Regional water utilities and harbour authorities inspect intakes, sluices, mooring walls and outfalls. Today they hire divers for jobs that need only a look. They want a small tethered underwater inspection vehicle (an ROV) with a clear camera dome, which one person carries from a van and puts in by hand.

The operator must be able to go ahead and astern, turn on the spot, rise and sink. He must see ahead, above and below, and also astern, to back out along the tether. The water is often dark and gritty, fresh one day and salt the next; trim must be changed on site. Depots do their own repairs with hand tools. A worn shaft seal must not let water reach the electronics, and a propeller drive must be exchangeable without disturbing them.

The buyers keep their consoles and 50 m tethers. These supply isolated 48 V through a 10 A fuse and two 1.5 mm² cores, with one analogue video pair and one RS-485 pair. The tether's grip ends in a 5 mm shackle with a 10 mm jaw.

Purchase is by framework tender, judged on price and on the list of spares. The maker has a general machine shop and an assembly room, and buys from foundries, moulders, sheet-metal, forging, rubber, coating and electronics firms.

| Item | Target or limit |
|---|---|
| Volume | 200 a year |
| Price, without console and tether | 6,000 euros |
| Working depth | 50 m, IP68 |
| Thrust ahead, standing still | 40 N |
| Power at the vehicle | 285 W |
| Forward view | straight up to straight down |
| Size, for the van's locker | 550 x 330 x 300 mm |
| Mass in air, drained | 8 kg |
| Lifting point | 200 N upward |
| Any other part a hand may grab | 100 N |

---

**What the brief comes down to**

Fifty metres of water is 5 bar from outside. The drained vehicle may weigh 8 kg, yet must hover, so its volume matters as much as its mass. At 7.1 A the tether drops 8.3 V (100 m of 1.5 mm² core, 1.17 ohm), which leaves 39.7 V, or 282 W. That power has to be shared out before anything is drawn.

**1. One dry tube that is also the float**

An open frame with a slim electronics bottle needs foam. A 90 mm tube of the same 324 mm length displaces 1.4 litres less than a 117 mm one, which takes about 1.8 litres of foam to replace. That adds bulk and parts. I take the 117 mm tube, and it carries everything.

Its bore is 112 mm, so the wall is 2.5 mm. Hoop stress is 0.5 x 58.5 / 2.5 = 12 MPa. Collapse matters more: for a long tube, E/(4(1-ν²)) x (t/r)³ = 19,200 x (2.5/57.25)³ = 1.6 MPa, or 16 bar. The metal is 6061-T6. In stainless steel the welded structure, about 2.6 kg, would weigh nearly three times as much and break the 8 kg limit.

**2. The same end twice**

The view astern asks for a second camera and window. Both ends therefore take the same flange, dome and ring: 400 of each a year. That pays for an injection mould for the acrylic dome, where machining and polishing each one would eat into the price. The dome has a 4 mm wall, and its stress is 0.5 x 49 / (2 x 4) = 3 MPa.

Each flange has two radial O-rings in the hull and one face ring under the dome. The sea pushes the flange against the tube's end with 0.5 x 9,850 mm² = 4.9 kN, so its four M3 screws carry none of that.

**3. Four thrusters, none through the hull**

Two drives lie at the hull's level, 202 mm apart. Together they push ahead or astern; opposed, they turn the vehicle. A single lift thruster on the centreline would blow against the hull or need a tunnel through it. Two lift thrusters stand beside the hull instead. They lean out 15 degrees, which costs 3% of their lift.

All four are alike except for the hand of the propeller, so the spares list stays short. Nothing controls pitch. Flooded skids with ballast keep the vehicle level; a fifth thruster would not fit the power budget.

**4. A motor that stays behind when the seal comes out**

- **Torque.** Propeller and seals need an estimated 0.158 N m at 3,000 rpm, or 50 W. A frameless motor rated 0.16 N m drives the shaft directly. Its rotor shear is 14.4 N over a 22 x 20 mm cylinder, 10.4 kPa, which is modest for a water-cooled pod.
- **Thrust.** An ideal open propeller of 67.4 mm needs 20^1.5 / √(2 x 1,025 x 0.00357) = 33 W for 20 N. That leaves 17 W for losses.
- **Flooding.** The stator sits in the pod on a bulkhead with an O-ring and potted leads. It is meant to stop water from a worn seal, which a pod flooded at 5 bar has to prove.
- **Exchange.** Rotor, shaft, two 696 bearings and two lip seals come out with the screwed seal cap, which carries no wires. The stator is another matter: its leads end on the driver board, so a burnt winding means drawing out the tray. I hold back release until they can be unplugged at the pod; the room for a plug there has to be tried, and the model still lacks one.
- **Axial load.** Thrust of 20 N and 14 N of sea pressure on the 6 mm shaft push inward, through the bearing, onto a circlip.
- **Stator torque.** A 2 mm dowel holds the stator against turning: 0.17 / 0.017 = 10 N.

The propellers are investment cast in 316. Milling the blades from solid would cost too much at 400 of each hand.

**5. Welded arms with the wires inside**

Bolted thruster arms would need a seal at every joint that leads pass. Milled hollow supports are welded to hull and pods instead, and the motor leads run inside them. Handle, ribs, legs, skids, port bosses and lamp blocks join the same weldment. The seats and threads of hull, pods and lamp blocks are cut after welding, since heat would spoil them.

The handle is a 15 x 10 mm arch. Even taken as a straight 135 mm beam, 200 N gives 6,750 / 375 = 18 MPa. The ribs are 8 mm thick with 5.5 mm holes, for the tether's shackle.

**6. Trim for salt and fresh water**

The vehicle displaces about 6.2 litres, so it floats in the sea at 6.3 kg. Each skid carries four 34 g stainless discs amidships. Five of the eight come off for fresh water without changing the fore-and-aft trim.

**7. Electronics that draw out like a drawer**

Deck, boards and both cameras hang on the bow flange. The converter loses 28 W, so it sits on a 4 mm disc against that wet flange. The driver boards sit on thermal pads under the deck. A micro servo tilts the bow camera inside the dry dome: 0.04 kg at 25 mm is 0.01 N m, against 0.06 N m rated. One video pair serves two cameras through a switch. The lamps stand 84 mm either side of the axis, to keep lit silt out of the middle of the picture. Both point ahead, so the views astern, up and down stay dark: they need lamps of their own, dimmed to keep within 285 W.

**Making, at 200 a year**

- Turned: hull tube, pods, bosses, flanges, dome rings, seal caps, shafts, ducts, struts, skid tubes and caps, bezels, reflectors, tie rods, pod bulkheads and the small thruster rings.
- Milled: supports and lamp blocks.
- Laser-cut, some bent: handle, ribs, legs, deck, discs, brackets, ballast discs and spiders.
- Moulded: domes. Cast: propellers.
- Bought: motors, servo, cameras, converter, LEDs, glasses, socket, depth sensor, bearings, seals, anodes and fasteners. The circuit boards are etched and reflowed.

**Cables**

Motor, lamp and tether leads are taped to the hull's wall with loops that let the tray out 100 mm. The plugs of these leads can then be reached in the open. The driver feeds and the depth sensor's lead, which pass the deck's cut edges, are sleeved. The leak probe's pair still needs a sleeve there.

**Assembly and service**

1. Weld, cut seats and threads, anodise, mask and powder-coat.
2. Pot the stator leads, draw them through pod and support, then fit dowel and clamp ring.
3. Build each shaft cartridge, screw it in and fit the propeller.
4. Fit lamps and ports.
5. Build the tray on the bow flange, plug in and close.
6. Fit stern flange, domes, anodes and ballast; test under vacuum and trim in water.

For a worn seal, take off the propeller and turn out the cap with a deep 22 mm socket. How long the lips last in grit needs an endurance run.

**Check against the brief**

- Volume, 200 a year: the processes above suit it.
- Price: not costed. Like ends, like thrusters, moulded domes and cast propellers serve it. The sum against 6,000 euros and the list of spares must be done before tendering.
- Depth: to be tested. Tube and dome have margin on paper; seals and welds need a pressure test.
- Thrust, 40 N: to be tested. The motor has 1% of torque in hand, and its rating rests on a sum.
- Power: 282 W by calculation, 3 W inside the limit; to be measured.
- Forward view: met for the camera's axis, which covers the full 180 degrees. At both ends the dome ring hides most of the rear half of the picture. That stays open: the dome needs a longer skirt, with the tilt axis further forward, unless the buyers, still to be asked, can do with less.
- Size: met, 483 over the skid caps, 294 over the lift ducts, 266 to the handle.
- Mass: estimated 6.3 kg; to be weighed.
- Lifting point: to be tested. The handle sees 18 MPa at most; its welds and the tube's wall under them need a pull test.
- Grabbing by a duct: missed on paper. With 100 N across the outlet rim the worst strut carries 96 N at 19.4 mm, about 210 MPa against a yield of about 275. An axial pull gives 103 N, a slanted one √(96² + 103²) = 141 N, about 300 MPa, so the 4.5 mm struts must be thicker. Skids, lamps and dome rings need a 100 N pull too.
- Salt and fresh water: to be tested. With three discs left, one skid is a disc heavier and the vehicle leans 1 to 2 degrees.
- Corrosion: stainless propellers on an aluminium body rely on coatings and four zinc anodes, which need regular inspection. The ducts are still bare and must be anodised.
- Exchanging a drive without disturbing the electronics: met for everything on the seal cap, missed for the stator.

design.py (build123d, millimetres) builds the pieces and their assembly, and ends with product, the parts list, where each made piece names the folder of its shop programs. Its other words: bodies: what moves as one, the first standing still; joins: how the copies of a body hold; joints: a tree, each at 0 in the pose drawn; flexible: thin and springy; order: each copy with the way it comes from, and how far; show: about six seconds of the product at work; yearly: how many are made in a year; spec: the ratings, loads, sizes and flows of such a product; drives: what moves each axis; tools: tool points with their payload; balances: it walks, flies, swims or balances; harnesses: wires and cables with their ends, holds and runs, cut to length. Part 1 of 3:

FILE: design.py
"""Small tethered observation ROV: one pressure hull, a camera dome at each end, four ducted thrusters and two ballast skids."""
import math

from build123d import *


# ---------------------------------------------------------------- sizes
# Hull. The bow points to +y, starboard is +x.
AXIS_Z = 125
HULL_D = 117
HULL_HALF = 162
HULL_BORE = 112  # H7 under the flanges
MOUTH_BORE, MOUTH_DEPTH, LEAD_IN = 113.8, 6, 2.5  # the O-rings pass the screw holes unsqueezed, then a 20 degree cone
LEAD_PORT_D = 12  # passes a motor's plug
LOCK_SCREW_Y, LOCK_TAP, LOCK_SCREW_ANGLES = 158, 4.2, (45, 135, 210, 330)  # uneven, so that a flange fits one way only
PRY_WIDTH, PRY_DEPTH = 12, 2  # notches above and below at each end, where a screwdriver levers the flange out
M2_CLEAR, M3_CLEAR = 2.2, 3.4

# Flange, dome and ring
RING_D, RING_LENGTH, RING_MOUTH = 130, 18, 106
RING_THREAD, RING_PITCH = 124, 1.5  # M124 x 1.5
FLANGE_HEAD, FLANGE_SPIGOT, FLANGE_BORE = 10, 22, 101
FLANGE_SEAT_BORE, FLANGE_SEAT = 95, 3  # the dome's whole wall stands on this ledge
FLANGE_RIM_BORE, FLANGE_RIM = 83, 3  # carries the tray
FLANGE_BAND_BORE, FLANGE_BAND = 99, 4  # backs the blind holes of the flange screws, which the sea reaches
FLANGE_BAND_Z = LOCK_SCREW_Y - HULL_HALF - FLANGE_BAND / 2
FLANGE_PLAY = 0.1
HULL_GROOVE_D, HULL_GROOVE_WIDTH, HULL_GROOVES, HULL_CORD = 106, 4.7, (-13.3, -20), 3.55  # ISO 3601 rings, greased and squeezed 15%
DOME_GROOVE_D, DOME_GROOVE_WIDTH, DOME_GROOVE_DEPTH, DOME_CORD = 106, 2.5, 1.4, 1.8  # ISO 3601 ring of 50 Shore A, which a hand on the dome ring squeezes home
DOME_D, DOME_SKIRT, DOME_DRAFT = 102, 11, 3
DOME_WALL, DOME_FLANGE_D, DOME_ROOT, DOME_HEEL = 4, 118, 1.5, 0.3
DOME_PILOT, DOME_PILOT_D = 1.5, 122  # the rim that centres the dome
DOME_GATE_X = DOME_FLANGE_D / 2 - 0.8  # a flat on the brim keeps the gate's stub clear of that rim
DOME_SEAT_Y = HULL_HALF + FLANGE_HEAD
DOME_CENTRE_Y = DOME_SEAT_Y + DOME_SKIRT
SMALL_CORD, SMALL_GROOVE_WIDTH, SMALL_GROOVE_DEPTH = 1.5, 2, 1.2  # all small O-rings

# Handle and ribs
PLATE, RIB_PLATE = 10, 8  # a rib goes into the 10 mm jaw of a 5 mm shackle
HANDLE_R, HANDLE_BAND, HANDLE_CENTRE = 75, 15, 66
RIB_Y, RIB_R, RIB_CENTRE, RIB_SPAN = 63, 54.5, 21, 53
LUG_WIDTH, LUG_TOP = 38, 83
RIB_HOLES = [(13, 70, 5.5), (41, 49, 2)]  # x, height, diameter

# Ports: the tether socket on top; depth sensor and test plug underneath
PORT_Y = 110
BOSS_D, BOSS_SEAT, BOSS_TOP = 32, 56.5, 65
BOSS_SPIGOT_D, BOSS_SPIGOT = 20, 3.5
PORT_THREAD, PORT_RECESS_D, PORT_DEPTH = 10, 13.8, BOSS_TOP - BOSS_SEAT + BOSS_SPIGOT  # M10 x 1.5

# Skids. They flood, so that their weight hangs under the hull's lift.
SKID_D, SKID_X, SKID_HALF = 55, 60, 214
SKID_DROP = AXIS_Z - SKID_D / 2
SKID_BORE, SKID_THREAD, SKID_SPIGOT = 51, 52, 10  # M52 x 1
SKID_THREAD_END = SKID_HALF - SKID_SPIGOT - 1
SKID_PITCH = 1
VENT_D, VENT_R = 3, 22
DRAIN_D, DRAIN_Y = 4, 20
SKID_CAP_TURNS = (65, -15, -10, -25)  # where the threads come tight
LEG_WIDTH, LEG_THICK, LEG_Y = 24, 20, 113
LEG_REACH, LEG_ANGLE = math.hypot(SKID_X, SKID_DROP), math.degrees(math.atan2(SKID_X, SKID_DROP))
ANODE_D, ANODE_THICK, ANODE_SCREW, ANODE_DRILL, ANODE_TAP = 18, 8, 4, 3.3, 10  # a zinc on each leg, on a bare spot of the face toward midships
ANODE_REACH = (HULL_D / 2 + LEG_REACH - SKID_D / 2) / 2
WEIGHT_D, WEIGHT_THICK, WEIGHTS, BALLAST_Y = 43, 3, 4, -10  # clear of the aluminium; level and just afloat in sea water
SPIDER_D, SPIDER_HUB_D, SPIDER_ARM, SPIDER_THICK = SKID_BORE - 0.8, 18, 10, 5  # they centre the rod, so that it finds the caps
SPIDERS_Y = (-170, BALLAST_Y - SPIDER_THICK, 170)  # the middle one carries the weights
BALLAST_STACKS = [(y, SPIDER_THICK + n * WEIGHT_THICK) for y, n in zip(SPIDERS_Y, (0, WEIGHTS, 0))]  # start and length of what a pair of lock nuts clamps
BALLAST_ROD, ROD_HOLE_D, ROD_FUNNEL = 430, 5.3, 3
ROD_SOCKET = BALLAST_ROD / 2 + 0.3 - (SKID_HALF - SKID_SPIGOT)

# Thrusters. Their z runs from the pod's mouth and the duct's inlet toward the outlet.
DRIVE_X, DRIVE_Y = 101, -105
LIFT_REACH, LIFT_RISE, LIFT_CANT = 90, 43, 15
SUPPORT_X, SUPPORT_TOP, SUPPORT_BOTTOM, SUPPORT_AFT, SUPPORT_FORE, SUPPORT_ROUND = 88, 10, -40, -74, 24, 19
SUPPORT_WALL, SUPPORT_FLOOR_X, SUPPORT_CORNER = 3, 74, 7.5
SUPPORT_WINDOW, SUPPORT_WINDOW_DEPTH = 28, 4  # opens the floor where the lift pod's saddle would run out in a feather edge
SUPPORT_WINDOW_Z = SUPPORT_TOP - SUPPORT_WALL - SUPPORT_WINDOW / 2
POD_D, POD_LENGTH, POD_EDGE = 42, 68, 4
POD_BORE, POD_FLOOR, POD_PORT_Z = 37, 2.5, -56  # the room for the leads, behind the bulkhead
DRIVE_PORT_DROP, LIFT_PORT_DIP = 5, 28  # mm and degrees: each lead way lies well within its weld
POD_SEAL_BORE, POD_SEAL_DEPTH, POD_THREAD, FINE_PITCH, POD_THREAD_DEPTH = 37, 8, 36, 1.5, 21.5  # M36 x 1.5
POD_CORE, POD_CORE_DEPTH = POD_THREAD - FINE_PITCH, POD_THREAD_DEPTH + 1.5 * FINE_PITCH
POD_LEAD_IN = 0.7  # 30 degree cones before both seal bores
POD_FLARE = 2 * POD_LEAD_IN * math.tan(math.radians(30))
RELIEF = 2  # behind the fine threads
# The frameless stator stays in the pod, whose wet wall cools it; the rotor comes out with the seal cap, which so carries no wires.
STATOR_D, STATOR_BORE, STATOR_STACK, STATOR_Z, END_TURNS_D, END_TURNS = 34, 22.8, 20, -39, 30, 3.5
ROTOR_D, ROTOR_HUB_D, ROTOR_HUB = 22, 13, 5
STATOR_RING, STATOR_RING_BORE, KEY_SLOT, KEY_SLOT_DEPTH = 4.5, 30.8, 4, 1.5  # clamps stator and bulkhead; two slots for a tube key
DOWEL_D, DOWEL_LENGTH, DOWEL_END_PLAY = 2, 5, 0.5  # ISO 2338 m6; it keys the stator to the pod, half in each, and the ring shuts it in
DOWEL_SEAT_D = DOWEL_D + 0.03  # an oversize reamer's, so that the dowel slides in after anodising
DOWEL_DRILL, DOWEL_CHIP_ROOM = DOWEL_D - 0.1, 0.6
DOWEL_Z = STATOR_Z + STATOR_STACK - DOWEL_END_PLAY - DOWEL_LENGTH
BULKHEAD_BORE, BULKHEAD_FLOOR, BULKHEAD_SEAT, BULKHEAD_GROOVE, BULKHEAD_END = 31, -43.5, -45, -48.3, -49.5
POTTING_D, POTTING_X = 8, -9
MOTOR_LEAD_D, MOTOR_LEAD_X, MOTOR_LEAD_PITCH, MOTOR_LEAD_END = 1, -11.9, 1.5, BULKHEAD_END - 2
CAP_SPIGOT, CAP_LAND, CAP_GROOVES = 14, 7.6, (-3.2, -6.2)
CAP_RIM, CAP_BOSS_D, CAP_BOSS, CAP_NOSE_D, CAP_CONE, CAP_NOSE = 1.5, 30, 8.5, 19, 22, 30
CAP_FLATS, CAP_FLATS_Z = 22, 9.5  # hexagon for a deep socket, which goes through the duct with the propeller off
CAP_CHAMBER_D, CAP_CHAMBER, CAP_RELIEF_D, CAP_THROAT = 30, -9, 12.5, 7
CAP_TURNS = (95, 47, 0, 60)  # where the threads come tight
BEARING_BORE, BEARING_D, BEARING_WIDTH, BEARING_Z = 6, 15, 5, (-6, 13)  # two 696 bearings
COLLAR, SPACER_BORE = BEARING_Z[1] - BEARING_Z[0] - BEARING_WIDTH, 12.5
CIRCLIP, CIRCLIP_GROOVE_D, CIRCLIP_GROOVE = 1, 15.7, 1.1  # groove to DIN 472
CIRCLIP_Z = BEARING_Z[0] - CIRCLIP_GROOVE
LIP_SEAL_D, LIP_SEAL_WIDTH, LIP_SEAL_SEAT = 14, 5, 19.5  # two, pressed in from outside with both lips to the sea and grease between them
SHAFT_D, SHAFT_END, SHAFT_TAP, COLLAR_D = 5, 48, 6, 8
JOURNAL_D, JOURNAL_END = BEARING_BORE + 0.005, BEARING_Z[1] + BEARING_WIDTH  # k5
CAP_WALL_Z = JOURNAL_END + 0.3  # clear of the inner ring
TRACK_D, TRACK_END, TRACK_CONE = BEARING_BORE - 0.06, 29.4, 1.4  # hard-chromed for the lips, which clear the pin hole and ride up the cone
PROP_SEAT_D, ROTOR_SEAT_D = SHAFT_D - 0.04, SHAFT_D - 0.02
ROTOR_SHOULDER = STATOR_Z + STATOR_STACK + ROTOR_HUB
SHAFT_FLAT, SHAFT_FLAT_WIDTH, SET_SCREW_Z = 2, 4, ROTOR_SHOULDER - ROTOR_HUB / 2
PIN_D, PIN_LENGTH, PIN_Z, PIN_SLOT = 2, 10, 33, 2.1
DUCT_D, DUCT_BORE, DUCT_LENGTH = 72, 69, 55
STRUTS, STRUT_Z, STRUT_D, STRUT_FOOT_D, STRUT_FOOT = 3, 5.5, 4.5, 5.5, 7
STRUT_PEG, STRUT_TAP = 5.2, 5.4
STRUT_LENGTH = (DUCT_BORE - CAP_BOSS_D) / 2 - 0.1
PROP_D, PROP_PITCH, PROP_Z, BLADES, HUB_D, HUB_LENGTH, HUB_SINK_D = 67.4, 60, 31, 3, 10.5, 20, 6.72
HUB_SLOT = PIN_Z + PIN_D / 2 - PROP_Z
BLADE_ROOT_R, BLADE_TRAILING_Z, BLADE_EDGE = 4, 18.2, 1.3
BLADE_ROWS = [(0, PROP_D / 2, 1.8), (15, 32.5, 2.2), (30, 30, 2.4), (45, 27, 2.5), (60, 24, 2.4), (75, 20.5, 2.2), (85, 16.5, 2), (90, 12, 1.8)]  # angle from the trailing edge, radius, root thickness
PROP_TURNS = (-5, 55, 30, 90)

# Lamps. Their z runs forward from the block's face.
LAMP_X, LAMP_BLOCK_D, LAMP_BLOCK_LENGTH = 84, 38, 28
LAMP_BLOCK_EDGE = 0.4  # broken on both ends, except along the weld
LAMP_Y = HULL_HALF - 7  # a land for the weld, clear of flange and ring
BEZEL_D, BEZEL_HEAD, BEZEL_MOUTH = 36, 5, 26
BEZEL_THREAD, BEZEL_SPIGOT, BEZEL_GAP, BEZEL_RELIEF = 35, 6, 1, 2.15  # M35 x 1.5; the gap lets it seat a glass that is 0.5 thin
BEZEL_PIN_D, BEZEL_PIN_R, BEZEL_PIN_DEPTH = 2, 15.6, 1.6  # for a pin spanner
WINDOW_D, WINDOW_PLAY, WINDOW_THICK, WINDOW_SEAT, LAMP_GROOVE_D = 30, 0.7, 10, -9, 25
LAMP_THREAD_END, BEZEL_NECK_D = WINDOW_SEAT + 1.5 * FINE_PITCH, BEZEL_THREAD - 2
LED_FACE_D, LED_ROOM_D, LED_SEAT, LED_BOARD = 19, 23, -14, 1.6
LED_POTTING, LED_LEAD_D, LED_LEAD_PITCH = 4, 1, 1.6
REFLECTOR_HEIGHT = WINDOW_SEAT - LED_SEAT - LED_BOARD - 0.5
LAMP_WAY_D, LAMP_WAY_X, LAMP_WAY_Z, LAMP_BUSH = 6, 7.5, -23, 10  # way for the leads

# Tray. It hangs on the bow flange, and draws out with it and both cameras
SHEET, BEND_R = 1.5, 1.5
BOW_DISC_D, BOW_PLATE = 100, 4  # leads the heat of converter and drivers into the wet flange; all its joints have thermal paste
BOW_DISC_Y = HULL_HALF - FLANGE_SPIGOT - BOW_PLATE
STERN_DISC_D, STERN_DISC_Y, LOBE_D, LOBE_WIDTH = 82, 135, HULL_BORE - 1.5, 14  # four lobes guide it in the hull; bosses and leads pass between them
TIE_ROD_D, TIE_ROD_LENGTH, TIE_ROD_TAP = 6, BOW_DISC_Y + STERN_DISC_Y, 8
TIE_ROD_R, TIE_ROD_ANGLES = 44.5, (60, 120, 240, 300)
TIE_RODS = [(TIE_ROD_R * math.cos(math.radians(a)), TIE_ROD_R * math.sin(math.radians(a))) for a in TIE_ROD_ANGLES]
CLINCH_HOLE, STANDOFF, DRIVER_STANDOFF = 4.2, 8, 5
GROMMET_HOLE, GROMMET_BORE = 12, 9
BOW_GROMMET, STERN_GROMMET = (0, 33.5), (16, 18)
DECK_WIDTH, DECK_END = 94, 128
DECK_TAB_X, DECK_TAB, DECK_PLAY = 35, 8, 0.6
DECK_FOOT, DECK_SCREW_X, DECK_SCREW_DROP = 17, 36.5, 11  # a foot on each side of the converter
DECK_WINDOWS = [(0, -24, 56, 24), (0, -73, 78, 62), (DECK_WIDTH / 2, 100, 6, 10)]  # x, y, width, length
TIE_SLOT, TIE_SLOT_PITCH, TIE_SLOT_Y = (2, 4), 9, 8
BOARD, BOARD_HOLE = 1.6, 3.2
MAIN_BOARD, MAIN_BOARD_HOLES = (44, 100), [(x, y) for x in (-17, 17) for y in (-30, 42)]
POWER_BOARD_AT, CONTROL_BOARD_AT = (-24, 43), (24, 43)  # both turned half round
DRIVER_BOARD, DRIVER_BOARD_HOLES = (22, 64), [(0, -19), (0, 19)]
DRIVERS_AT = [(x, 63) for x in (-35, 35, -12, 12)]
GAP_PAD = (18, 26, 4)  # between the deck and the copper under each driver chip
LAMP_BOARD, LAMP_BOARD_HOLES, LAMP_BOARD_AT = (70, 22), [(-21, 0), (21, 0)], (0, 108)
CONVERTER, CONVERTER_AT = (61, 57.9, 12.7), (0, -4)  # half-brick, on the bow disc
CONVERTER_HOLES = [(x, y) for x in (-25.4, 25.4) for y in (-24.15, 24.15)]
UPPER_POSTS = [(cx - x, cy - y) for (cx, cy), holes in ((POWER_BOARD_AT, MAIN_BOARD_HOLES), (CONTROL_BOARD_AT, MAIN_BOARD_HOLES), (LAMP_BOARD_AT, LAMP_BOARD_HOLES)) for x, y in holes]
LOWER_POSTS = [(cx + x, cy + y) for cx, cy in DRIVERS_AT for x, y in DRIVER_BOARD_HOLES]
CONVERTER_SCREWS = [(CONVERTER_AT[0] + x, CONVERTER_AT[1] + y) for x, y in CONVERTER_HOLES]
LEAK_PROBE_AT, DESICCANT_AT = (-8, -44), (0, -119)  # the desiccant lies at the cool end

# Cameras: 38 mm boards with M2 holes on a 34 mm square and M12 x 0.5 lenses
CAMERA, CAMERA_PITCH, CAMERA_SOCKET_X, CAMERA_SOCKET = 38, 34, 15.5, 4.7
CAMERA_HOLES = [(x * CAMERA_PITCH / 2, y * CAMERA_PITCH / 2) for x in (-1, 1) for y in (-1, 1)]
LENS_D, LENS_THREAD, LENS_HOLDER, LENS_BACK, LENS_FRONT = 17, 12, 12, 6, 20
STERN_CAMERA_Y, CAMERA_SPACER = 180, 6
STERN_BRACKET_HEIGHT = STERN_CAMERA_Y - CAMERA_SPACER - STERN_DISC_Y - SHEET
STERN_BRACKET_WIDTH, STERN_BRACKET_WEB, STERN_BRACKET_TOE = 40, -24, -37.5
STERN_BRACKET_SCREWS = [(-9, -32.5), (9, -32.5)]
TILT, TILT_REACH = 30, 18
CRADLE_SHEET, CRADLE_X, CRADLE_EAR, CRADLE_TIP = 1, -21.5, 6, -14
HORN_SCREW_R = 7
SERVO_LENGTH, SERVO_WIDTH, SERVO_OFFSET, SERVO_LUG, SERVO_HOLE_PITCH, SERVO_BELOW, SERVO_ABOVE = 22.8, 12.2, 5.3, 2.5, 28, 16, 16  # 9 g class
SERVO_X = CRADLE_X + SERVO_ABOVE
SERVO_HOLES = [-SERVO_OFFSET + k * SERVO_HOLE_PITCH / 2 for k in (-1, 1)]
TILT_HEIGHT = DOME_CENTRE_Y - BOW_DISC_Y - BOW_PLATE
SERVO_SHEET, SERVO_BRACKET_WIDTH, SERVO_BRACKET_TOE, SERVO_BRACKET_TIP = 2.5, 22, 29, 12
SERVO_BRACKET_SCREWS = [(24, -6.5), (24, 6.5)]
DECK_SCREWS = [(k * DECK_SCREW_X, -DECK_SCREW_DROP) for k in (-1, 1)]


# ---------------------------------------------------------------- sketches that several pieces use
def half_section(*corners):
    """Half the section of a round piece, through corners (diameter, z) or (diameter, z, chamfer)."""
    with BuildSketch(Plane.XZ) as section:
        with BuildLine():
            Polyline([(c[0] / 2, c[1]) for c in corners], close=True)
        make_face()
        for d, z, size in (c for c in corners if len(c) == 3):
            chamfer(section.vertices().sort_by_distance((d / 2, z))[0], size)
    return section.sketch


def band(bore, outside, z, width):
    """Half the section of a plain ring or groove."""
    return half_section((bore, z), (outside, z), (outside, z + width), (bore, z + width))


def bent_strip(plane, corners, thickness, radius):
    """The side view of a bent sheet whose middle runs through corners."""
    with BuildSketch(plane) as side:
        with BuildLine():
            FilletPolyline(corners, radius=radius + thickness / 2)
        trace(line_width=thickness)
    return side.sketch


def radial(angle, radius, z):
    """A plane that touches a round piece, and looks outward."""
    out = Vector(1, 0, 0).rotate(Axis.Z, angle)
    return Plane(out * radius + Vector(0, 0, z), x_dir=(0, 0, 1), z_dir=out)


BASE = (Align.CENTER, Align.CENTER, Align.MIN)
TOP = (Align.CENTER, Align.CENTER, Align.MAX)
STRUT_ANGLES = [k * 360 / STRUTS for k in range(STRUTS)]

# Holes through the hull's wall: angle from starboard, place toward the stern, diameter
DRIVE_PORT_DIP, DRIVE_POD_TURN = (math.degrees(math.asin(2 * DRIVE_PORT_DROP / d)) for d in (HULL_D, POD_D))
LOCK_HOLES = [(a, e * LOCK_SCREW_Y, M3_CLEAR) for a in LOCK_SCREW_ANGLES for e in (-1, 1)]
LEAD_HOLES = [*[(a, POD_PORT_Z - DRIVE_Y, LEAD_PORT_D) for a in (-DRIVE_PORT_DIP, 180 + DRIVE_PORT_DIP)],
              *[(a, 0, LEAD_PORT_D) for a in (-LIFT_PORT_DIP, 180 + LIFT_PORT_DIP)],
              *[(a, -LAMP_Y - LAMP_WAY_Z, LAMP_WAY_D) for a in (0, 180)]]
HULL_PORTS = [(90, PORT_Y), (270, -PORT_Y), (270, PORT_Y)]


# ---------------------------------------------------------------- the weldment: TIG welded; then its seats and threads are cut, and it is anodised and powder-coated
def make_hull_tube():
    with BuildPart() as hull:
        revolve(half_section((HULL_D, 0), (HULL_D, HULL_HALF), (MOUTH_BORE, HULL_HALF), (MOUTH_BORE, HULL_HALF - MOUTH_DEPTH),
                             (HULL_BORE, HULL_HALF - MOUTH_DEPTH - LEAD_IN), (HULL_BORE, 0)), Axis.Z)
        with Locations((0, 0, HULL_HALF)):
            Box(PRY_WIDTH, 2 * HULL_D, PRY_DEPTH, align=TOP, mode=Mode.SUBTRACT)
        mirror(about=Plane.XY)
        for angle, z, d in LOCK_HOLES + LEAD_HOLES:
            with Locations(radial(angle, HULL_D / 2, z)):
                Hole(d / 2, 6)
        with Locations(*[radial(angle, BOSS_SEAT, z) for angle, z in HULL_PORTS]):
            Cylinder(BOSS_D / 2 + 0.25, 5, align=BASE, mode=Mode.SUBTRACT)
            Hole(BOSS_SPIGOT_D / 2, 5)
    return hull.part


def make_port_boss():
    height, spigot = BOSS_TOP - BOSS_SEAT, BOSS_SPIGOT_D - 0.2
    with BuildPart() as boss:
        revolve(half_section((PORT_THREAD, -BOSS_SPIGOT), (spigot, -BOSS_SPIGOT, 0.3), (spigot, 0), (BOSS_D, 0), (BOSS_D, height, 0.8),
                             (PORT_RECESS_D, height), (PORT_RECESS_D, height - SMALL_GROOVE_DEPTH), (PORT_THREAD, height - SMALL_GROOVE_DEPTH)), Axis.Z)
    return boss.part


def make_pod():
    floor, dowel_seat = POD_FLOOR - POD_LENGTH, -POD_SEAL_DEPTH - DOWEL_Z
    with BuildPart() as pod:
        revolve(half_section((0, -POD_LENGTH), (POD_D, -POD_LENGTH), (POD_D, 0), (POD_SEAL_BORE + POD_FLARE, 0), (POD_SEAL_BORE, -POD_LEAD_IN),
                             (POD_SEAL_BORE, -POD_SEAL_DEPTH), (POD_THREAD, -POD_SEAL_DEPTH), (POD_THREAD, -POD_THREAD_DEPTH), (POD_CORE, -POD_THREAD_DEPTH),
                             (POD_CORE, -POD_CORE_DEPTH), (STATOR_D, -POD_CORE_DEPTH), (STATOR_D, BULKHEAD_SEAT),
                             (BULKHEAD_BORE + POD_FLARE, BULKHEAD_SEAT), (BULKHEAD_BORE, BULKHEAD_SEAT - POD_LEAD_IN),
                             (BULKHEAD_BORE, BULKHEAD_END), (POD_BORE, BULKHEAD_END), (POD_BORE, floor), (0, floor)), Axis.Z)
        fillet(pod.edges().filter_by(GeomType.CIRCLE).sort_by(Axis.Z)[0], POD_EDGE)
        with Locations(radial(0, POD_D / 2, POD_PORT_Z)):
            Hole(LEAD_PORT_D / 2, 6)
        with Locations((STATOR_D / 2, 0, -POD_SEAL_DEPTH)):
            CounterBoreHole(DOWEL_DRILL / 2, DOWEL_SEAT_D / 2, dowel_seat, dowel_seat + DOWEL_CHIP_ROOM)
    return pod.part


def make_starboard_support():
    """The hollow wing that carries both pods of a side, and their leads."""
    height, length = SUPPORT_TOP - SUPPORT_BOTTOM, SUPPORT_FORE - SUPPORT_AFT
    with BuildPart() as support:
        with BuildSketch(Plane.XZ.offset(-SUPPORT_FORE)):
            with Locations((SUPPORT_X, SUPPORT_TOP)):
                RectangleRounded(SUPPORT_X, height, SUPPORT_ROUND, align=Align.MAX)
            Circle(HULL_D / 2, mode=Mode.SUBTRACT)
        extrude(amount=length)
        with BuildSketch(Plane.XZ):  # saddle of the drive pod
            with Locations((DRIVE_X, 0)):
                Circle(POD_D / 2)
        extrude(amount=length, mode=Mode.SUBTRACT)
        with Locations(Rot(0, LIFT_CANT, 0) * Pos(LIFT_REACH, 0, 0)):  # saddle of the lift pod
            Cylinder(POD_D / 2, 2 * height, mode=Mode.SUBTRACT)
        with BuildSketch(Plane.YZ):
            with Locations((SUPPORT_AFT + length / 2, SUPPORT_BOTTOM + height / 2)):
                RectangleRounded(length - 2 * SUPPORT_WALL, height - 2 * SUPPORT_WALL, SUPPORT_CORNER)
        extrude(amount=SUPPORT_FLOOR_X, mode=Mode.SUBTRACT)
        with BuildSketch(Plane.YZ.offset(SUPPORT_FLOOR_X)):
            with Locations((0, SUPPORT_WINDOW_Z)):
                RectangleRounded(SUPPORT_WINDOW, SUPPORT_WINDOW, SUPPORT_CORNER)
        extrude(amount=SUPPORT_WINDOW_DEPTH, mode=Mode.SUBTRACT)
        with Locations(Plane((DRIVE_X, DRIVE_Y - POD_PORT_Z, -DRIVE_PORT_DROP), z_dir=(1, 0, 0))):
            Hole(LEAD_PORT_D / 2, DRIVE_X - SUPPORT_FLOOR_X)
    return support.part


def make_port_support():
    with BuildPart() as support:
        add(make_starboard_support())
        mirror(about=Plane.YZ, mode=Mode.REPLACE)
    return support.part


def make_lamp_block():
    with BuildPart() as block:
        with BuildSketch():
            SlotCenterPoint((LAMP_X / 2, 0), (0, 0), LAMP_BLOCK_D)
            with Locations((LAMP_X, 0)):
                Circle(HULL_D / 2, mode=Mode.SUBTRACT)
        extrude(amount=-LAMP_BLOCK_LENGTH)
        chamfer([edge for end in block.faces().filter_by(Plane.XY) for edge in end.edges().sort_by(Axis.X)[:-1]], LAMP_BLOCK_EDGE)
        Hole(BEZEL_THREAD / 2, -LAMP_THREAD_END)
        Hole((BEZEL_THREAD - FINE_PITCH) / 2, -WINDOW_SEAT)
        Hole(LED_ROOM_D / 2, -LED_SEAT)
        revolve(band(LAMP_GROOVE_D, LAMP_GROOVE_D + 2 * SMALL_GROOVE_WIDTH, WINDOW_SEAT - SMALL_GROOVE_DEPTH, SMALL_GROOVE_DEPTH), Axis.Z, mode=Mode.SUBTRACT)
        with Locations((LAMP_WAY_X, 0)):
            Hole(LAMP_WAY_D / 2, LAMP_WAY_D / 2 + 0.3 - LAMP_WAY_Z)
        with BuildSketch(Plane.YZ.offset(LAMP_WAY_X + 1)):
            with Locations((0, LAMP_WAY_Z)):
                Circle(LAMP_WAY_D / 2)
        extrude(amount=LAMP_BLOCK_D, mode=Mode.SUBTRACT)
    return block.part


def make_handle():
    with BuildPart() as handle:
        with BuildSketch():
            with Locations((0, HANDLE_CENTRE)):
                Circle(HANDLE_R)
                Circle(HANDLE_R - HANDLE_BAND, mode=Mode.SUBTRACT)
            Rectangle(3 * HANDLE_R, HULL_D, mode=Mode.SUBTRACT)
        extrude(amount=PLATE)
    return handle.part


def make_rib():
    tip = Vector(0, 2 * LUG_TOP).rotate(Axis.Z, -RIB_SPAN)
    with BuildPart() as rib:
        with BuildSketch() as outline:
            with Locations((0, RIB_CENTRE)):
                Circle(RIB_R)
            Rectangle(LUG_WIDTH, 2 * LUG_TOP)
            Circle(HULL_D / 2, mode=Mode.SUBTRACT)
            Polygon((0, 0), (tip.X, tip.Y), (0, tip.Y), align=None, mode=Mode.INTERSECT)
            Rectangle(PLATE, 3 * LUG_TOP, mode=Mode.SUBTRACT)
            fillet(outline.vertices().sort_by(Axis.X)[-1], 4)
            fillet([v for v in outline.vertices() if abs(v.X - LUG_WIDTH / 2) < 0.01], 1)
        extrude(amount=RIB_PLATE)
        for x, y, d in RIB_HOLES:
            with Locations((x, y, RIB_PLATE)):
                Hole(d / 2)
    return rib.part


def make_leg():
    with BuildPart() as leg:
        with BuildSketch():
            Rectangle(LEG_WIDTH, LEG_REACH, align=(Align.CENTER, Align.MAX))
            Circle(HULL_D / 2, mode=Mode.SUBTRACT)
            with Locations((0, -LEG_REACH)):
                Circle(SKID_D / 2, mode=Mode.SUBTRACT)
        extrude(amount=LEG_THICK)
        with Locations((0, -ANODE_REACH)):
            Hole(ANODE_SCREW / 2, ANODE_TAP)
            Hole(ANODE_DRILL / 2, ANODE_TAP + 2)
    return leg.part


def make_skid_tube():
    with BuildPart() as skid:
        revolve(half_section((SKID_D, 0), (SKID_D, SKID_HALF), (SKID_THREAD, SKID_HALF, 0.3), (SKID_THREAD, SKID_THREAD_END), (SKID_BORE, SKID_THREAD_END), (SKID_BORE, 0)), Axis.Z)
        revolve(band(0, SKID_THREAD + 0.3, SKID_THREAD_END - RELIEF, RELIEF), Axis.Z, mode=Mode.SUBTRACT)
        mirror(about=Plane.XY)
        with Locations(*[radial(90, SKID_D / 2, e * DRAIN_Y) for e in (-1, 1)]):  # air out above, water in below
            Hole(DRAIN_D / 2)
    return skid.part


# ---------------------------------------------------------------- hull ends
def make_flange():
    spigot, neck, recess, top = HULL_BORE - FLANGE_PLAY, MOUTH_BORE - FLANGE_PLAY, DOME_FLANGE_D + 0.4, FLANGE_HEAD + DOME_PILOT
    ledge = FLANGE_HEAD - FLANGE_SEAT
    with BuildPart() as flange:
        revolve(half_section((FLANGE_RIM_BORE, -FLANGE_SPIGOT), (spigot, -FLANGE_SPIGOT, 0.6), (spigot, 0.3 - MOUTH_DEPTH - LEAD_IN), (neck, 0.3 - MOUTH_DEPTH),
                             (neck, 0), (RING_THREAD, 0, 1), (RING_THREAD, FLANGE_HEAD - 1), (DOME_PILOT_D, FLANGE_HEAD), (DOME_PILOT_D, top, 0.3),
                             (recess, top, 0.4), (recess, FLANGE_HEAD), (FLANGE_SEAT_BORE, FLANGE_HEAD, 0.2), (FLANGE_SEAT_BORE, ledge), (FLANGE_BORE, ledge),
                             (FLANGE_BORE, FLANGE_RIM - FLANGE_SPIGOT), (FLANGE_RIM_BORE, FLANGE_RIM - FLANGE_SPIGOT)), Axis.Z)
        revolve(band(FLANGE_BAND_BORE, FLANGE_BORE, FLANGE_BAND_Z, FLANGE_BAND), Axis.Z)
        for z in HULL_GROOVES:
            revolve(band(HULL_GROOVE_D, HULL_BORE, z, HULL_GROOVE_WIDTH), Axis.Z, mode=Mode.SUBTRACT)
        revolve(band(DOME_GROOVE_D, DOME_GROOVE_D + 2 * DOME_GROOVE_WIDTH, FLANGE_HEAD - DOME_GROOVE_DEPTH, DOME_GROOVE_DEPTH), Axis.Z, mode=Mode.SUBTRACT)
        with Locations(*[radial(a, neck / 2, LOCK_SCREW_Y - HULL_HALF) for a in LOCK_SCREW_ANGLES]):  # blind M3, outside the seals
            Hole(1.5, LOCK_TAP)
            Hole(1.25, LOCK_TAP + 0.8)
        with Locations(*[(x, y, -FLANGE_SPIGOT) for x, y in TIE_RODS]):
            Hole(M3_CLEAR / 2, FLANGE_RIM)
    return flange.part


def dome_section(radius, z):
    """Half the section of a solid dome with its drafted skirt, down to z."""
    knee = Vector(0, DOME_SKIRT) + Vector(radius, 0).rotate(Axis.Z, DOME_DRAFT)
    with BuildSketch(Plane.XZ) as section:
        with BuildLine():
            CenterArc((0, DOME_SKIRT), radius, DOME_DRAFT, 90 - DOME_DRAFT)
            Polyline(knee, (knee.X + (knee.Y - z) * math.tan(math.radians(DOME_DRAFT)), z), (0, z), (0, DOME_SKIRT + radius))
        make_face()
    return section.sketch


def make_dome():
    with BuildPart() as dome:
        with BuildSketch():
            Circle(DOME_FLANGE_D / 2)
            with Locations((DOME_GATE_X, 0)):
                Rectangle(DOME_WALL, DOME_FLANGE_D, align=(Align.MIN, Align.CENTER), mode=Mode.SUBTRACT)
        extrude(amount=DOME_WALL, taper=1)
        revolve(dome_section(DOME_D / 2, 0), Axis.Z)
        fillet(dome.edges().filter_by(GeomType.CIRCLE).group_by(Axis.Z)[1].sort_by(SortBy.RADIUS)[0], DOME_ROOT)
        revolve(dome_section(DOME_D / 2 - DOME_WALL, 0), Axis.Z, mode=Mode.SUBTRACT)
        fillet(dome.edges().filter_by(GeomType.CIRCLE).group_by(Axis.Z)[0].sort_by(SortBy.RADIUS)[0], DOME_HEEL)
    return dome.part


def make_dome_ring():
    lip = FLANGE_HEAD + DOME_WALL
    with BuildPart() as ring:
        revolve(half_section((RING_THREAD, 0, 0.5), (RING_D, 0, 0.5), (RING_D, RING_LENGTH, 1), (RING_MOUTH, RING_LENGTH, 0.5), (RING_MOUTH, lip, 0.5), (RING_THREAD, lip)), Axis.Z)
        revolve(band(RING_THREAD - 1, RING_THREAD + 0.3, lip - 2 * RING_PITCH, 2 * RING_PITCH), Axis.Z, mode=Mode.SUBTRACT)
    return ring.part


# ---------------------------------------------------------------- skids and lamps
def make_skid_cap():
    with BuildPart() as cap:
        with BuildSketch(Plane.XZ):
            Circle(SKID_D / 2)
            Rectangle(SKID_D, SKID_D, align=Align.MIN, mode=Mode.INTERSECT)
        revolve(axis=Axis.Z)
        revolve(half_section((ROD_HOLE_D, 0), (SKID_THREAD, 0), (SKID_THREAD, -SKID_SPIGOT, 0.8), (ROD_HOLE_D, -SKID_SPIGOT, ROD_FUNNEL)), Axis.Z)
        revolve(band(SKID_THREAD - 1.6, SKID_D, -RELIEF, RELIEF), Axis.Z, mode=Mode.SUBTRACT)
        with Locations((0, 0, -SKID_SPIGOT)):
            Hole(ROD_HOLE_D / 2, ROD_SOCKET)
        with PolarLocations(VENT_R, 2):  # vents, which also take a pin spanner
            Hole(VENT_D / 2)
    return cap.part


def make_ballast_weight():
    with BuildPart() as weight:
        with BuildSketch():
            Circle(WEIGHT_D / 2)
            Circle(ROD_HOLE_D / 2, mode=Mode.SUBTRACT)
        extrude(amount=WEIGHT_THICK)
    return weight.part


def make_ballast_spider():
    with BuildPart() as spider:
        with BuildSketch():
            Circle(SPIDER_HUB_D / 2)
            with PolarLocations(SPIDER_D / 4, 4, 45):
                Rectangle(SPIDER_D / 2 + 1, SPIDER_ARM)
            Circle(SPIDER_D / 2, mode=Mode.INTERSECT)
            Circle(ROD_HOLE_D / 2, mode=Mode.SUBTRACT)
        extrude(amount=SPIDER_THICK)
    return spider.part


def make_bezel():
    lip, bore = WINDOW_SEAT + WINDOW_THICK, WINDOW_D + WINDOW_PLAY
    with BuildPart() as bezel:
        revolve(half_section((bore, -BEZEL_SPIGOT, 0.3), (BEZEL_THREAD, -BEZEL_SPIGOT, 0.8), (BEZEL_THREAD, BEZEL_GAP), (BEZEL_D, BEZEL_GAP),
                             (BEZEL_D, BEZEL_HEAD, 0.8), (BEZEL_MOUTH, BEZEL_HEAD, 1), (BEZEL_MOUTH, lip), (bore, lip)), Axis.Z)
        revolve(band(BEZEL_NECK_D, BEZEL_D, BEZEL_GAP - BEZEL_RELIEF, BEZEL_RELIEF), Axis.Z, mode=Mode.SUBTRACT)
        with Locations((0, 0, BEZEL_HEAD)):
            with PolarLocations(BEZEL_PIN_R, 2, 90):
                Hole(BEZEL_PIN_D / 2, BEZEL_PIN_DEPTH)
    return bezel.part


def make_reflector():
    outside = LED_ROOM_D - 0.2
    with BuildPart() as reflector:
        revolve(half_section((LED_FACE_D + 0.4, 0), (outside, 0), (outside, REFLECTOR_HEIGHT), (outside - 1.6, REFLECTOR_HEIGHT)), Axis.Z)
    return reflector.part


# ---------------------------------------------------------------- thruster
def make_seal_cap():
    land, groove = POD_SEAL_BORE - 0.08, POD_SEAL_BORE - 2 * SMALL_GROOVE_DEPTH
    with BuildPart() as cap:  # the sea presses the seals on the wall between them and the bearings
        revolve(half_section((POD_THREAD, -CAP_SPIGOT, 0.6), (POD_THREAD, -CAP_LAND), (land, 0.5 - CAP_LAND), (land, 0), (POD_D, 0), (POD_D, CAP_RIM),
                             (CAP_BOSS_D, CAP_RIM + 1), (CAP_BOSS_D, CAP_BOSS), (CAP_NOSE_D, CAP_CONE), (CAP_NOSE_D, CAP_NOSE, 1),
                             (LIP_SEAL_D, CAP_NOSE, 0.5), (LIP_SEAL_D, LIP_SEAL_SEAT), (CAP_THROAT, LIP_SEAL_SEAT), (CAP_THROAT, CAP_WALL_Z),
                             (CAP_RELIEF_D, CAP_WALL_Z), (CAP_RELIEF_D, JOURNAL_END), (BEARING_D, JOURNAL_END), (BEARING_D, CAP_CHAMBER, 0.4),
                             (CAP_CHAMBER_D, CAP_CHAMBER), (CAP_CHAMBER_D, -CAP_SPIGOT, 0.3)), Axis.Z)
        for z in (*CAP_GROOVES, -CAP_LAND - RELIEF):
            revolve(band(groove, POD_SEAL_BORE, z, SMALL_GROOVE_WIDTH), Axis.Z, mode=Mode.SUBTRACT)
        revolve(band(0, CIRCLIP_GROOVE_D, CIRCLIP_Z, CIRCLIP_GROOVE), Axis.Z, mode=Mode.SUBTRACT)
        with BuildSketch(Plane.XY.offset(CAP_FLATS_Z)):
            Circle(POD_D / 2)
            RegularPolygon(CAP_FLATS / 2, 6, major_radius=False, mode=Mode.SUBTRACT)
        extrude(amount=CAP_CONE, mode=Mode.SUBTRACT)
        with Locations(*[radial(a, CAP_BOSS_D / 2, STRUT_Z) for a in STRUT_ANGLES]):
            Hole(STRUT_D / 2, STRUT_PEG)
    return cap.part


def make_pod_bulkhead():
    """With its O-ring and the potted leads it shuts a flooded pod off from the hull."""
    rim, spigot = STATOR_D - 0.2, BULKHEAD_BORE - 0.08
    with BuildPart() as bulkhead:
        revolve(half_section((0, BULKHEAD_END), (spigot, BULKHEAD_END, 0.3), (spigot, BULKHEAD_SEAT), (rim, BULKHEAD_SEAT), (rim, STATOR_Z),
                             (STATOR_RING_BORE, STATOR_Z, 0.3), (STATOR_RING_BORE, BULKHEAD_FLOOR), (0, BULKHEAD_FLOOR)), Axis.Z)
        revolve(band(BULKHEAD_BORE - 2 * SMALL_GROOVE_DEPTH, BULKHEAD_BORE, BULKHEAD_GROOVE, SMALL_GROOVE_WIDTH), Axis.Z, mode=Mode.SUBTRACT)
        with Locations((POTTING_X, 0, BULKHEAD_FLOOR)):
            Hole(POTTING_D / 2)
    return bulkhead.part


def make_stator_ring():
    with BuildPart() as ring:
        revolve(half_section((STATOR_RING_BORE, 0, 0.3), (POD_THREAD, 0, 0.6), (POD_THREAD, STATOR_RING), (STATOR_RING_BORE, STATOR_RING)), Axis.Z)
        with Locations((0, 0, STATOR_RING)):
            Box(2 * POD_THREAD, KEY_SLOT, KEY_SLOT_DEPTH, align=TOP, mode=Mode.SUBTRACT)
    return ring.part


def make_bearing_spacer():
    with BuildPart() as spacer:
        revolve(band(SPACER_BORE, BEARING_D - 0.15, 0, COLLAR), Axis.Z)
    return spacer.part


def make_shaft():
    collar = BEARING_Z[0] + BEARING_WIDTH
    with BuildPart() as shaft:
        revolve(half_section((0, STATOR_Z), (ROTOR_SEAT_D, STATOR_Z, 0.4), (ROTOR_SEAT_D, ROTOR_SHOULDER), (TRACK_D, ROTOR_SHOULDER), (TRACK_D, BEARING_Z[0] - 0.3),
                             (JOURNAL_D, BEARING_Z[0]), (JOURNAL_D, collar), (COLLAR_D, collar), (COLLAR_D, BEARING_Z[1]), (JOURNAL_D, BEARING_Z[1]),
                             (JOURNAL_D, JOURNAL_END), (TRACK_D, JOURNAL_END + 0.3), (TRACK_D, TRACK_END), (PROP_SEAT_D, TRACK_END + TRACK_CONE),
                             (PROP_SEAT_D, SHAFT_END, 0.4), (0, SHAFT_END)), Axis.Z)
        with Locations((0, 0, SHAFT_END)):
            Hole(1.5, SHAFT_TAP)
            Hole(1.25, SHAFT_TAP + 1.5)
        with Locations(radial(0, SHAFT_D / 2, PIN_Z)):
            Hole(PIN_D / 2)
        with Locations(radial(90, SHAFT_FLAT, SET_SCREW_Z)):
            Box(SHAFT_FLAT_WIDTH, SHAFT_D, 1, align=BASE, mode=Mode.SUBTRACT)
    return shaft.part


def blade_plane(angle, hand):
    """The plane through the axis at that angle from the trailing edge; its origin lies on the blade's helix. hand: 1 right, -1 left."""
    out = Vector(1, 0, 0).rotate(Axis.Z, -hand * angle)
    return Plane((0, 0, BLADE_TRAILING_Z - PROP_PITCH * angle / 360), x_dir=out, z_dir=out.cross(Vector(0, 0, 1)))


def propeller_casting(hand):
    with BuildPart() as blade:
        for angle, radius, root in BLADE_ROWS:
            with BuildSketch(blade_plane(angle, hand)):
                Polygon((BLADE_ROOT_R, -root / 2), (radius, -BLADE_EDGE / 2), (radius, BLADE_EDGE / 2), (BLADE_ROOT_R, root / 2), align=None)
        loft()
    with BuildPart() as casting:
        Cylinder(HUB_D / 2, HUB_LENGTH, align=BASE, rotation=(0, 0, hand * 15))
        with PolarLocations(0, BLADES):
            add(blade.part)
    return casting.part


def propeller(hand):
    with BuildPart() as prop:
        add(propeller_casting(hand))
        with Locations((0, 0, HUB_LENGTH)):
            CounterSinkHole(SHAFT_D / 2, HUB_SINK_D / 2, counter_sink_angle=90)
        Box(HUB_D + 1, PIN_SLOT, HUB_SLOT, align=BASE, mode=Mode.SUBTRACT)
    return prop.part


def make_right_propeller():
    return propeller(1)


def make_left_propeller():
    return propeller(-1)


def make_duct():
    with BuildPart() as duct:
        revolve(half_section((DUCT_BORE, 0, 0.3), (DUCT_D, 0, 0.3), (DUCT_D, DUCT_LENGTH, 0.3), (DUCT_BORE, DUCT_LENGTH, 0.3)), Axis.Z)
        with Locations(*[radial(a, DUCT_D / 2, STRUT_Z) for a in STRUT_ANGLES]):
            Hole(M3_CLEAR / 2, 3)
    return duct.part


def make_strut():
    shank, foot = STRUT_D + 0.03, STRUT_LENGTH - STRUT_FOOT
    with BuildPart() as strut:  # of the same alloy as cap and duct; pressed to the floor of its socket, where the duct keeps it
        revolve(half_section((0, -STRUT_PEG), (shank, -STRUT_PEG, 0.6), (shank, foot - 1.5), (STRUT_FOOT_D, foot + 1.5),
                             (STRUT_FOOT_D, STRUT_LENGTH), (0, STRUT_LENGTH)), Axis.Z)
        with Locations((0, 0, STRUT_LENGTH)):
            Hole(1.5, STRUT_TAP)
            Hole(1.25, STRUT_TAP + 1.5)
    return strut.part


# ---------------------------------------------------------------- tray and camera mounts
def make_bow_disc():
    with BuildPart() as disc:
        with BuildSketch():
            Circle(BOW_DISC_D / 2)
            for places, size in ((TIE_RODS + DECK_SCREWS + CONVERTER_SCREWS, M3_CLEAR), (SERVO_BRACKET_SCREWS, 3), ([BOW_GROMMET], GROMMET_HOLE)):
                with Locations(*places):
                    Circle(size / 2, mode=Mode.SUBTRACT)
        extrude(amount=BOW_PLATE)
    return disc.part


def make_stern_disc():
    with BuildPart() as disc:
        with BuildSketch():
            Circle(STERN_DISC_D / 2)
            for angle in TIE_ROD_ANGLES[:2]:
                RectangleRounded(LOBE_D, LOBE_WIDTH, 5, rotation=angle)
            for places, size in ((TIE_RODS, M3_CLEAR), (STERN_BRACKET_SCREWS, CLINCH_HOLE), ([STERN_GROMMET], GROMMET_HOLE)):
                with Locations(*places):
                    Circle(size / 2, mode=Mode.SUBTRACT)
            with Locations(*[(k * DECK_TAB_X, -SHEET / 2) for k in (-1, 1)]):
                Rectangle(DECK_TAB + 0.3, SHEET + 0.3, mode=Mode.SUBTRACT)
        extrude(amount=SHEET)
    return disc.part


def make_deck():
    foot_y = BOW_DISC_Y - SHEET / 2
    with BuildPart() as deck:
        with BuildSketch():
            with Locations((0, DECK_PLAY - STERN_DISC_Y)):
                Rectangle(DECK_WIDTH, DECK_END + STERN_DISC_Y - DECK_PLAY, align=(Align.CENTER, Align.MIN))
                with GridLocations(2 * DECK_TAB_X, 1, 2, 1):
                    RectangleRounded(DECK_TAB, 2 * (DECK_PLAY + SHEET + 1), 1)
            for x, y, width, length in DECK_WINDOWS:
                with Locations((x, y)):
                    RectangleRounded(width, length, 2.5, mode=Mode.SUBTRACT)
            with Locations((0, TIE_SLOT_Y)):
                with GridLocations(TIE_SLOT_PITCH, 1, 5, 1):
                    Rectangle(*TIE_SLOT, mode=Mode.SUBTRACT)
            with Locations(*UPPER_POSTS, *LOWER_POSTS):
                Circle(CLINCH_HOLE / 2, mode=Mode.SUBTRACT)
        extrude(amount=-SHEET)
        extrude(bent_strip(Plane.YZ, [(DECK_END, -SHEET / 2), (foot_y, -SHEET / 2), (foot_y, -DECK_FOOT)], SHEET, BEND_R), DECK_WIDTH / 2, both=True)
        with BuildSketch():  # clears the converter
            with Locations((0, BOW_DISC_Y)):
                RectangleRounded(CONVERTER[0] + 2, 2 * CONVERTER[2] + 3, 1.5)
        extrude(amount=-DECK_FOOT, mode=Mode.SUBTRACT)
        with Locations(*[Plane((x, BOW_DISC_Y, z), z_dir=(0, 1, 0)) for x, z in DECK_SCREWS]):
            Hole(CLINCH_HOLE / 2, SHEET)
    return deck.part


def make_tie_rod():
    with BuildPart() as rod:
        Cylinder(TIE_ROD_D / 2, TIE_ROD_LENGTH, align=BASE)
        with Locations((0, 0, 0), (0, 0, TIE_ROD_LENGTH)):
            Hole(1.5, TIE_ROD_TAP)
            Hole(1.25, TIE_ROD_TAP + 1.5)
    return rod.part


def make_stern_bracket():
    web, top = STERN_BRACKET_WEB - SHEET / 2, STERN_BRACKET_HEIGHT - SHEET / 2
    with BuildPart() as bracket:
        extrude(bent_strip(Plane.YZ, [(STERN_BRACKET_TOE, SHEET / 2), (web, SHEET / 2), (web, top), (STERN_BRACKET_WIDTH / 2, top)], SHEET, BEND_R), STERN_BRACKET_WIDTH / 2, both=True)
        chamfer(bracket.edges().filter_by(Axis.Z).group_by(Axis.Y)[0], 4)
        fillet(bracket.edges().filter_by(Axis.Z).group_by(Axis.Y)[-1], 2)
        with Locations(*STERN_BRACKET_SCREWS):
            Hole(M3_CLEAR / 2, SHEET)
        with BuildSketch(Plane.XY.offset(STERN_BRACKET_HEIGHT)):
            with Locations(*CAMERA_HOLES):
                Circle(M2_CLEAR / 2)
            with Locations((STERN_BRACKET_WIDTH / 2, 0)):  # room for the camera's plug
                RectangleRounded(24, 16, 3)
        extrude(amount=-SHEET, mode=Mode.SUBTRACT)
    return bracket.part


def make_servo_bracket():
    wall = SERVO_X + SERVO_SHEET / 2
    with BuildPart() as bracket:
        extrude(bent_strip(Plane.XZ, [(SERVO_BRACKET_TOE, SERVO_SHEET / 2), (wall, SERVO_SHEET / 2), (wall, TILT_HEIGHT + SERVO_BRACKET_TIP)], SERVO_SHEET, SERVO_SHEET), SERVO_BRACKET_WIDTH / 2, both=True)
        fillet(bracket.edges().filter_by(Axis.X).group_by(Axis.Z)[-1], 7)
        fillet(bracket.edges().filter_by(Axis.Z).group_by(Axis.X)[-1], 2)
        with Locations(*SERVO_BRACKET_SCREWS):
            Hole(M3_CLEAR / 2, SERVO_SHEET)
        with BuildSketch(Plane.YZ.offset(SERVO_X)):
            with Locations((0, TILT_HEIGHT - SERVO_OFFSET)):
                Rectangle(SERVO_WIDTH + 0.4, SERVO_LENGTH + 0.4)
            with Locations(*[(0, TILT_HEIGHT + z) for z in SERVO_HOLES]):  # M2
                Circle(1)
        extrude(amount=SERVO_SHEET, mode=Mode.SUBTRACT)
    return bracket.part


def make_camera_cradle():
    wall, face, half = CRADLE_X - CRADLE_SHEET / 2, TILT_REACH + BOARD, (CAMERA_PITCH + CRADLE_EAR) / 2
    with BuildPart() as cradle:
        extrude(bent_strip(Plane.XZ, [(wall, -6), (wall, face + CRADLE_SHEET / 2), (CRADLE_TIP, face + CRADLE_SHEET / 2)], CRADLE_SHEET, CRADLE_SHEET), half, both=True)
        chamfer(cradle.edges().filter_by(Axis.X).group_by(Axis.Z)[0], 10)
        with BuildSketch(Plane.XY.offset(face)):
            with Locations(*CAMERA_HOLES[:2]):
                Circle(M2_CLEAR / 2)
            with Locations((CRADLE_TIP, 0)):  # clears the parts on the camera's board
                RectangleRounded(8, CAMERA_PITCH - CRADLE_EAR, 1.5)
        extrude(amount=CRADLE_SHEET, mode=Mode.SUBTRACT)
        with BuildSketch(Plane.YZ.offset(CRADLE_X)):
            Circle(2.6)  # centres on the horn's screw
            with PolarLocations(HORN_SCREW_R, 2):
                Circle(M2_CLEAR / 2)
        extrude(amount=-CRADLE_SHEET, mode=Mode.SUBTRACT)
    return cradle.part

def circuit_board(size, holes):
    with BuildPart() as board:
        with BuildSketch():
            Rectangle(*size)
            with Locations(*holes):
                Circle(BOARD_HOLE / 2, mode=Mode.SUBTRACT)
        extrude(amount=BOARD)
    return board.part


def make_power_board():
    return circuit_board(MAIN_BOARD, MAIN_BOARD_HOLES)


def make_control_board():
    return circuit_board(MAIN_BOARD, MAIN_BOARD_HOLES)


def make_driver_board():
    return circuit_board(DRIVER_BOARD, DRIVER_BOARD_HOLES)


def make_lamp_board():
    return circuit_board(LAMP_BOARD, LAMP_BOARD_HOLES)


# ---------------------------------------------------------------- bought units
def make_motor():
    with BuildPart() as stator:
        revolve(band(STATOR_BORE, STATOR_D - 0.04, 0, STATOR_STACK), Axis.Z)
        revolve(band(STATOR_BORE, END_TURNS_D, -END_TURNS, STATOR_STACK + 2 * END_TURNS), Axis.Z)
        with BuildSketch():  # the winding's solid ends, along which no water wicks
            with Locations((MOTOR_LEAD_X, 0)):
                with GridLocations(1, MOTOR_LEAD_PITCH, 1, 3):
                    Circle(MOTOR_LEAD_D / 2)
        extrude(amount=MOTOR_LEAD_END - STATOR_Z)
        with Locations((STATOR_D / 2, 0, STATOR_STACK)):
            Hole(DOWEL_SEAT_D / 2)
    return stator.part


def make_motor_rotor():
    length = STATOR_STACK + ROTOR_HUB
    with BuildPart() as rotor:
        revolve(half_section((SHAFT_D, 0), (ROTOR_D, 0, 1), (ROTOR_D, STATOR_STACK), (ROTOR_HUB_D, STATOR_STACK), (ROTOR_HUB_D, length), (SHAFT_D, length, 0.2)), Axis.Z)
        with Locations(radial(90, ROTOR_HUB_D / 2, SET_SCREW_Z - STATOR_Z)):
            Hole(1.5, ROTOR_HUB_D / 2)
    return rotor.part


def make_potting(d, length, lead_x, lead_d, pitch, leads):
    """Epoxy, as it sets round a row of leads."""
    with BuildPart() as potting:
        with BuildSketch():
            Circle(d / 2)
            with Locations((lead_x, 0)):
                with GridLocations(1, pitch, 1, leads):
                    Circle(lead_d / 2, mode=Mode.SUBTRACT)
        extrude(amount=-length)
    return potting.part


def make_lip_seal():
    lip, case = BEARING_BORE - 0.5, LIP_SEAL_D + 0.2
    with BuildPart() as seal:  # the lip opens toward +z
        revolve(half_section((BEARING_BORE + 1, 0), (case, 0), (case, LIP_SEAL_WIDTH), (LIP_SEAL_D - 3, LIP_SEAL_WIDTH), (LIP_SEAL_D - 3, 1.5),
                             (BEARING_BORE + 3, 1.5), (BEARING_BORE + 3, 4.5), (lip, 4.5), (lip, 3.5)), Axis.Z)
    return seal.part


def make_camera_board():
    with BuildPart() as camera:
        with BuildSketch():
            RectangleRounded(CAMERA, CAMERA, 1)
            with Locations(*CAMERA_HOLES):
                Circle(M2_CLEAR / 2, mode=Mode.SUBTRACT)
        extrude(amount=BOARD)
        with BuildSketch(Plane.XY.offset(BOARD)):  # rows of small parts round the lens
            with PolarLocations(14, 4):
                with GridLocations(3.4, 3, 2, 7):
                    Rectangle(2, 1.2)
        extrude(amount=0.8)
        with BuildSketch(Plane.XY.offset(BOARD)):  # lens holder
            RectangleRounded(17, 17, 1)
            SlotCenterToCenter(18, 4)
        extrude(amount=4)
        revolve(band(LENS_THREAD, LENS_THREAD + 2, BOARD + 4, LENS_HOLDER - 4), Axis.Z)
        Box(12, 12, 1.2, align=TOP)  # signal processor
        with Locations((CAMERA_SOCKET_X, 0)):  # PicoBlade socket
            Box(4.2, 6.5, CAMERA_SOCKET, align=TOP)
        with Locations((CAMERA_SOCKET_X, 0, -CAMERA_SOCKET)):
            Box(3.3, 5.2, 3, align=BASE, mode=Mode.SUBTRACT)
    return camera.part


def make_camera_lens():
    with BuildPart() as lens:
        revolve(half_section((0, LENS_BACK), (LENS_THREAD, LENS_BACK), (LENS_THREAD, LENS_FRONT - 5), (LENS_D, LENS_FRONT - 5), (LENS_D, LENS_FRONT, 0.8),
                             (10, LENS_FRONT), (7, LENS_FRONT - 1.2), (0, LENS_FRONT - 0.4)), Axis.Z)
        revolve(band(0, LENS_THREAD + 3, LENS_HOLDER, 1.5), Axis.Z)  # the lock ring is a nut of its own
    return lens.part


def make_servo():
    with BuildPart() as servo:
        with Locations((-SERVO_OFFSET, 0, -SERVO_BELOW)):
            Box(SERVO_LENGTH, SERVO_WIDTH, 22.5, align=BASE)
        with BuildSketch():
            with Locations((-SERVO_OFFSET, 0)):
                Rectangle(32.4, SERVO_WIDTH)
            with Locations(*[(x, 0) for x in SERVO_HOLES]):
                Circle(M2_CLEAR / 2, mode=Mode.SUBTRACT)
        extrude(amount=SERVO_LUG)
        Cylinder(5.8, 10.5, align=BASE)
        with Locations((-6, 0)):
            Cylinder(2.8, 10, align=BASE)
        with Locations((0, 0, 10.5)):
            Hole(2.45, 8)
    return servo.part


def make_servo_horn():
    with BuildPart() as horn:
        revolve(half_section((0, 2.7), (4.8, 2.7), (4.8, 11), (7, 11), (7, SERVO_ABOVE), (5, SERVO_ABOVE), (5, SERVO_ABOVE + 2, 0.6), (0, SERVO_ABOVE + 2)), Axis.Z)
        with BuildSketch(Plane.XY.offset(SERVO_ABOVE)):
            SlotCenterToCenter(2 * HORN_SCREW_R, 5.5, rotation=90)
            with PolarLocations(HORN_SCREW_R, 2, 90):
                Circle(1, mode=Mode.SUBTRACT)
        extrude(amount=-3)
    return horn.part


def make_converter():
    with BuildPart() as converter:
        with BuildSketch():
            RectangleRounded(*CONVERTER[:2], 2)
            with Locations(*CONVERTER_HOLES):
                Circle(1.5, mode=Mode.SUBTRACT)
        extrude(amount=CONVERTER[2])
    return converter.part


def make_led():
    with BuildPart() as led:
        Cylinder(LED_ROOM_D / 2 - 0.2, LED_BOARD, align=BASE)
        Cylinder(LED_FACE_D / 2, LED_BOARD + 0.6, align=BASE)
        with BuildSketch():  # solid leads
            with Locations((LAMP_WAY_X, 0)):
                with GridLocations(1, LED_LEAD_PITCH, 1, 2):
                    Circle(LED_LEAD_D / 2)
        extrude(amount=-LED_POTTING)
    return led.part


def port_fitting(height):
    """An M10 x 1.5 stem under a 15 mm hexagon."""
    with BuildPart() as fitting:
        with BuildSketch():
            RegularPolygon(7.5, 6, major_radius=False)
        extrude(amount=height)
        revolve(half_section((14.8, height), (20, height), (20, height - 1.5)), Axis.Z, mode=Mode.SUBTRACT)
        revolve(half_section((0, 0), (PORT_THREAD, 0), (PORT_THREAD, -PORT_DEPTH, 0.8), (0, -PORT_DEPTH)), Axis.Z)
    return fitting.part


def make_tether_socket():
    with BuildPart() as socket:
        add(port_fitting(9))
        revolve(half_section((0, 9), (13, 9), (13, 11), (14.5, 11, 0.4), (14.5, 18, 0.5), (11, 18), (11, 12), (0, 12)), Axis.Z)
        with Locations((0, 0, 12)):
            with PolarLocations(3.2, 6):
                Cylinder(0.6, 4.5, align=BASE)
            with Locations((0, 5.3)):  # key
                Box(1.5, 1.6, 5, align=BASE)
    return socket.part


def make_depth_sensor():
    with BuildPart() as sensor:
        add(port_fitting(8))
        with Locations((0, 0, 8)):
            Hole(1.5, 3)
    return sensor.part


def make_test_plug():
    return port_fitting(5)


def make_grommet(panel):
    with BuildPart() as grommet:
        revolve(half_section((GROMMET_BORE, -1.5, 0.5), (GROMMET_HOLE + 2, -1.5, 0.5), (GROMMET_HOLE + 2, panel + 1.5, 0.5), (GROMMET_BORE, panel + 1.5, 0.5)), Axis.Z)
        revolve(band(GROMMET_HOLE, GROMMET_HOLE + 4, 0, panel), Axis.Z, mode=Mode.SUBTRACT)
    return grommet.part
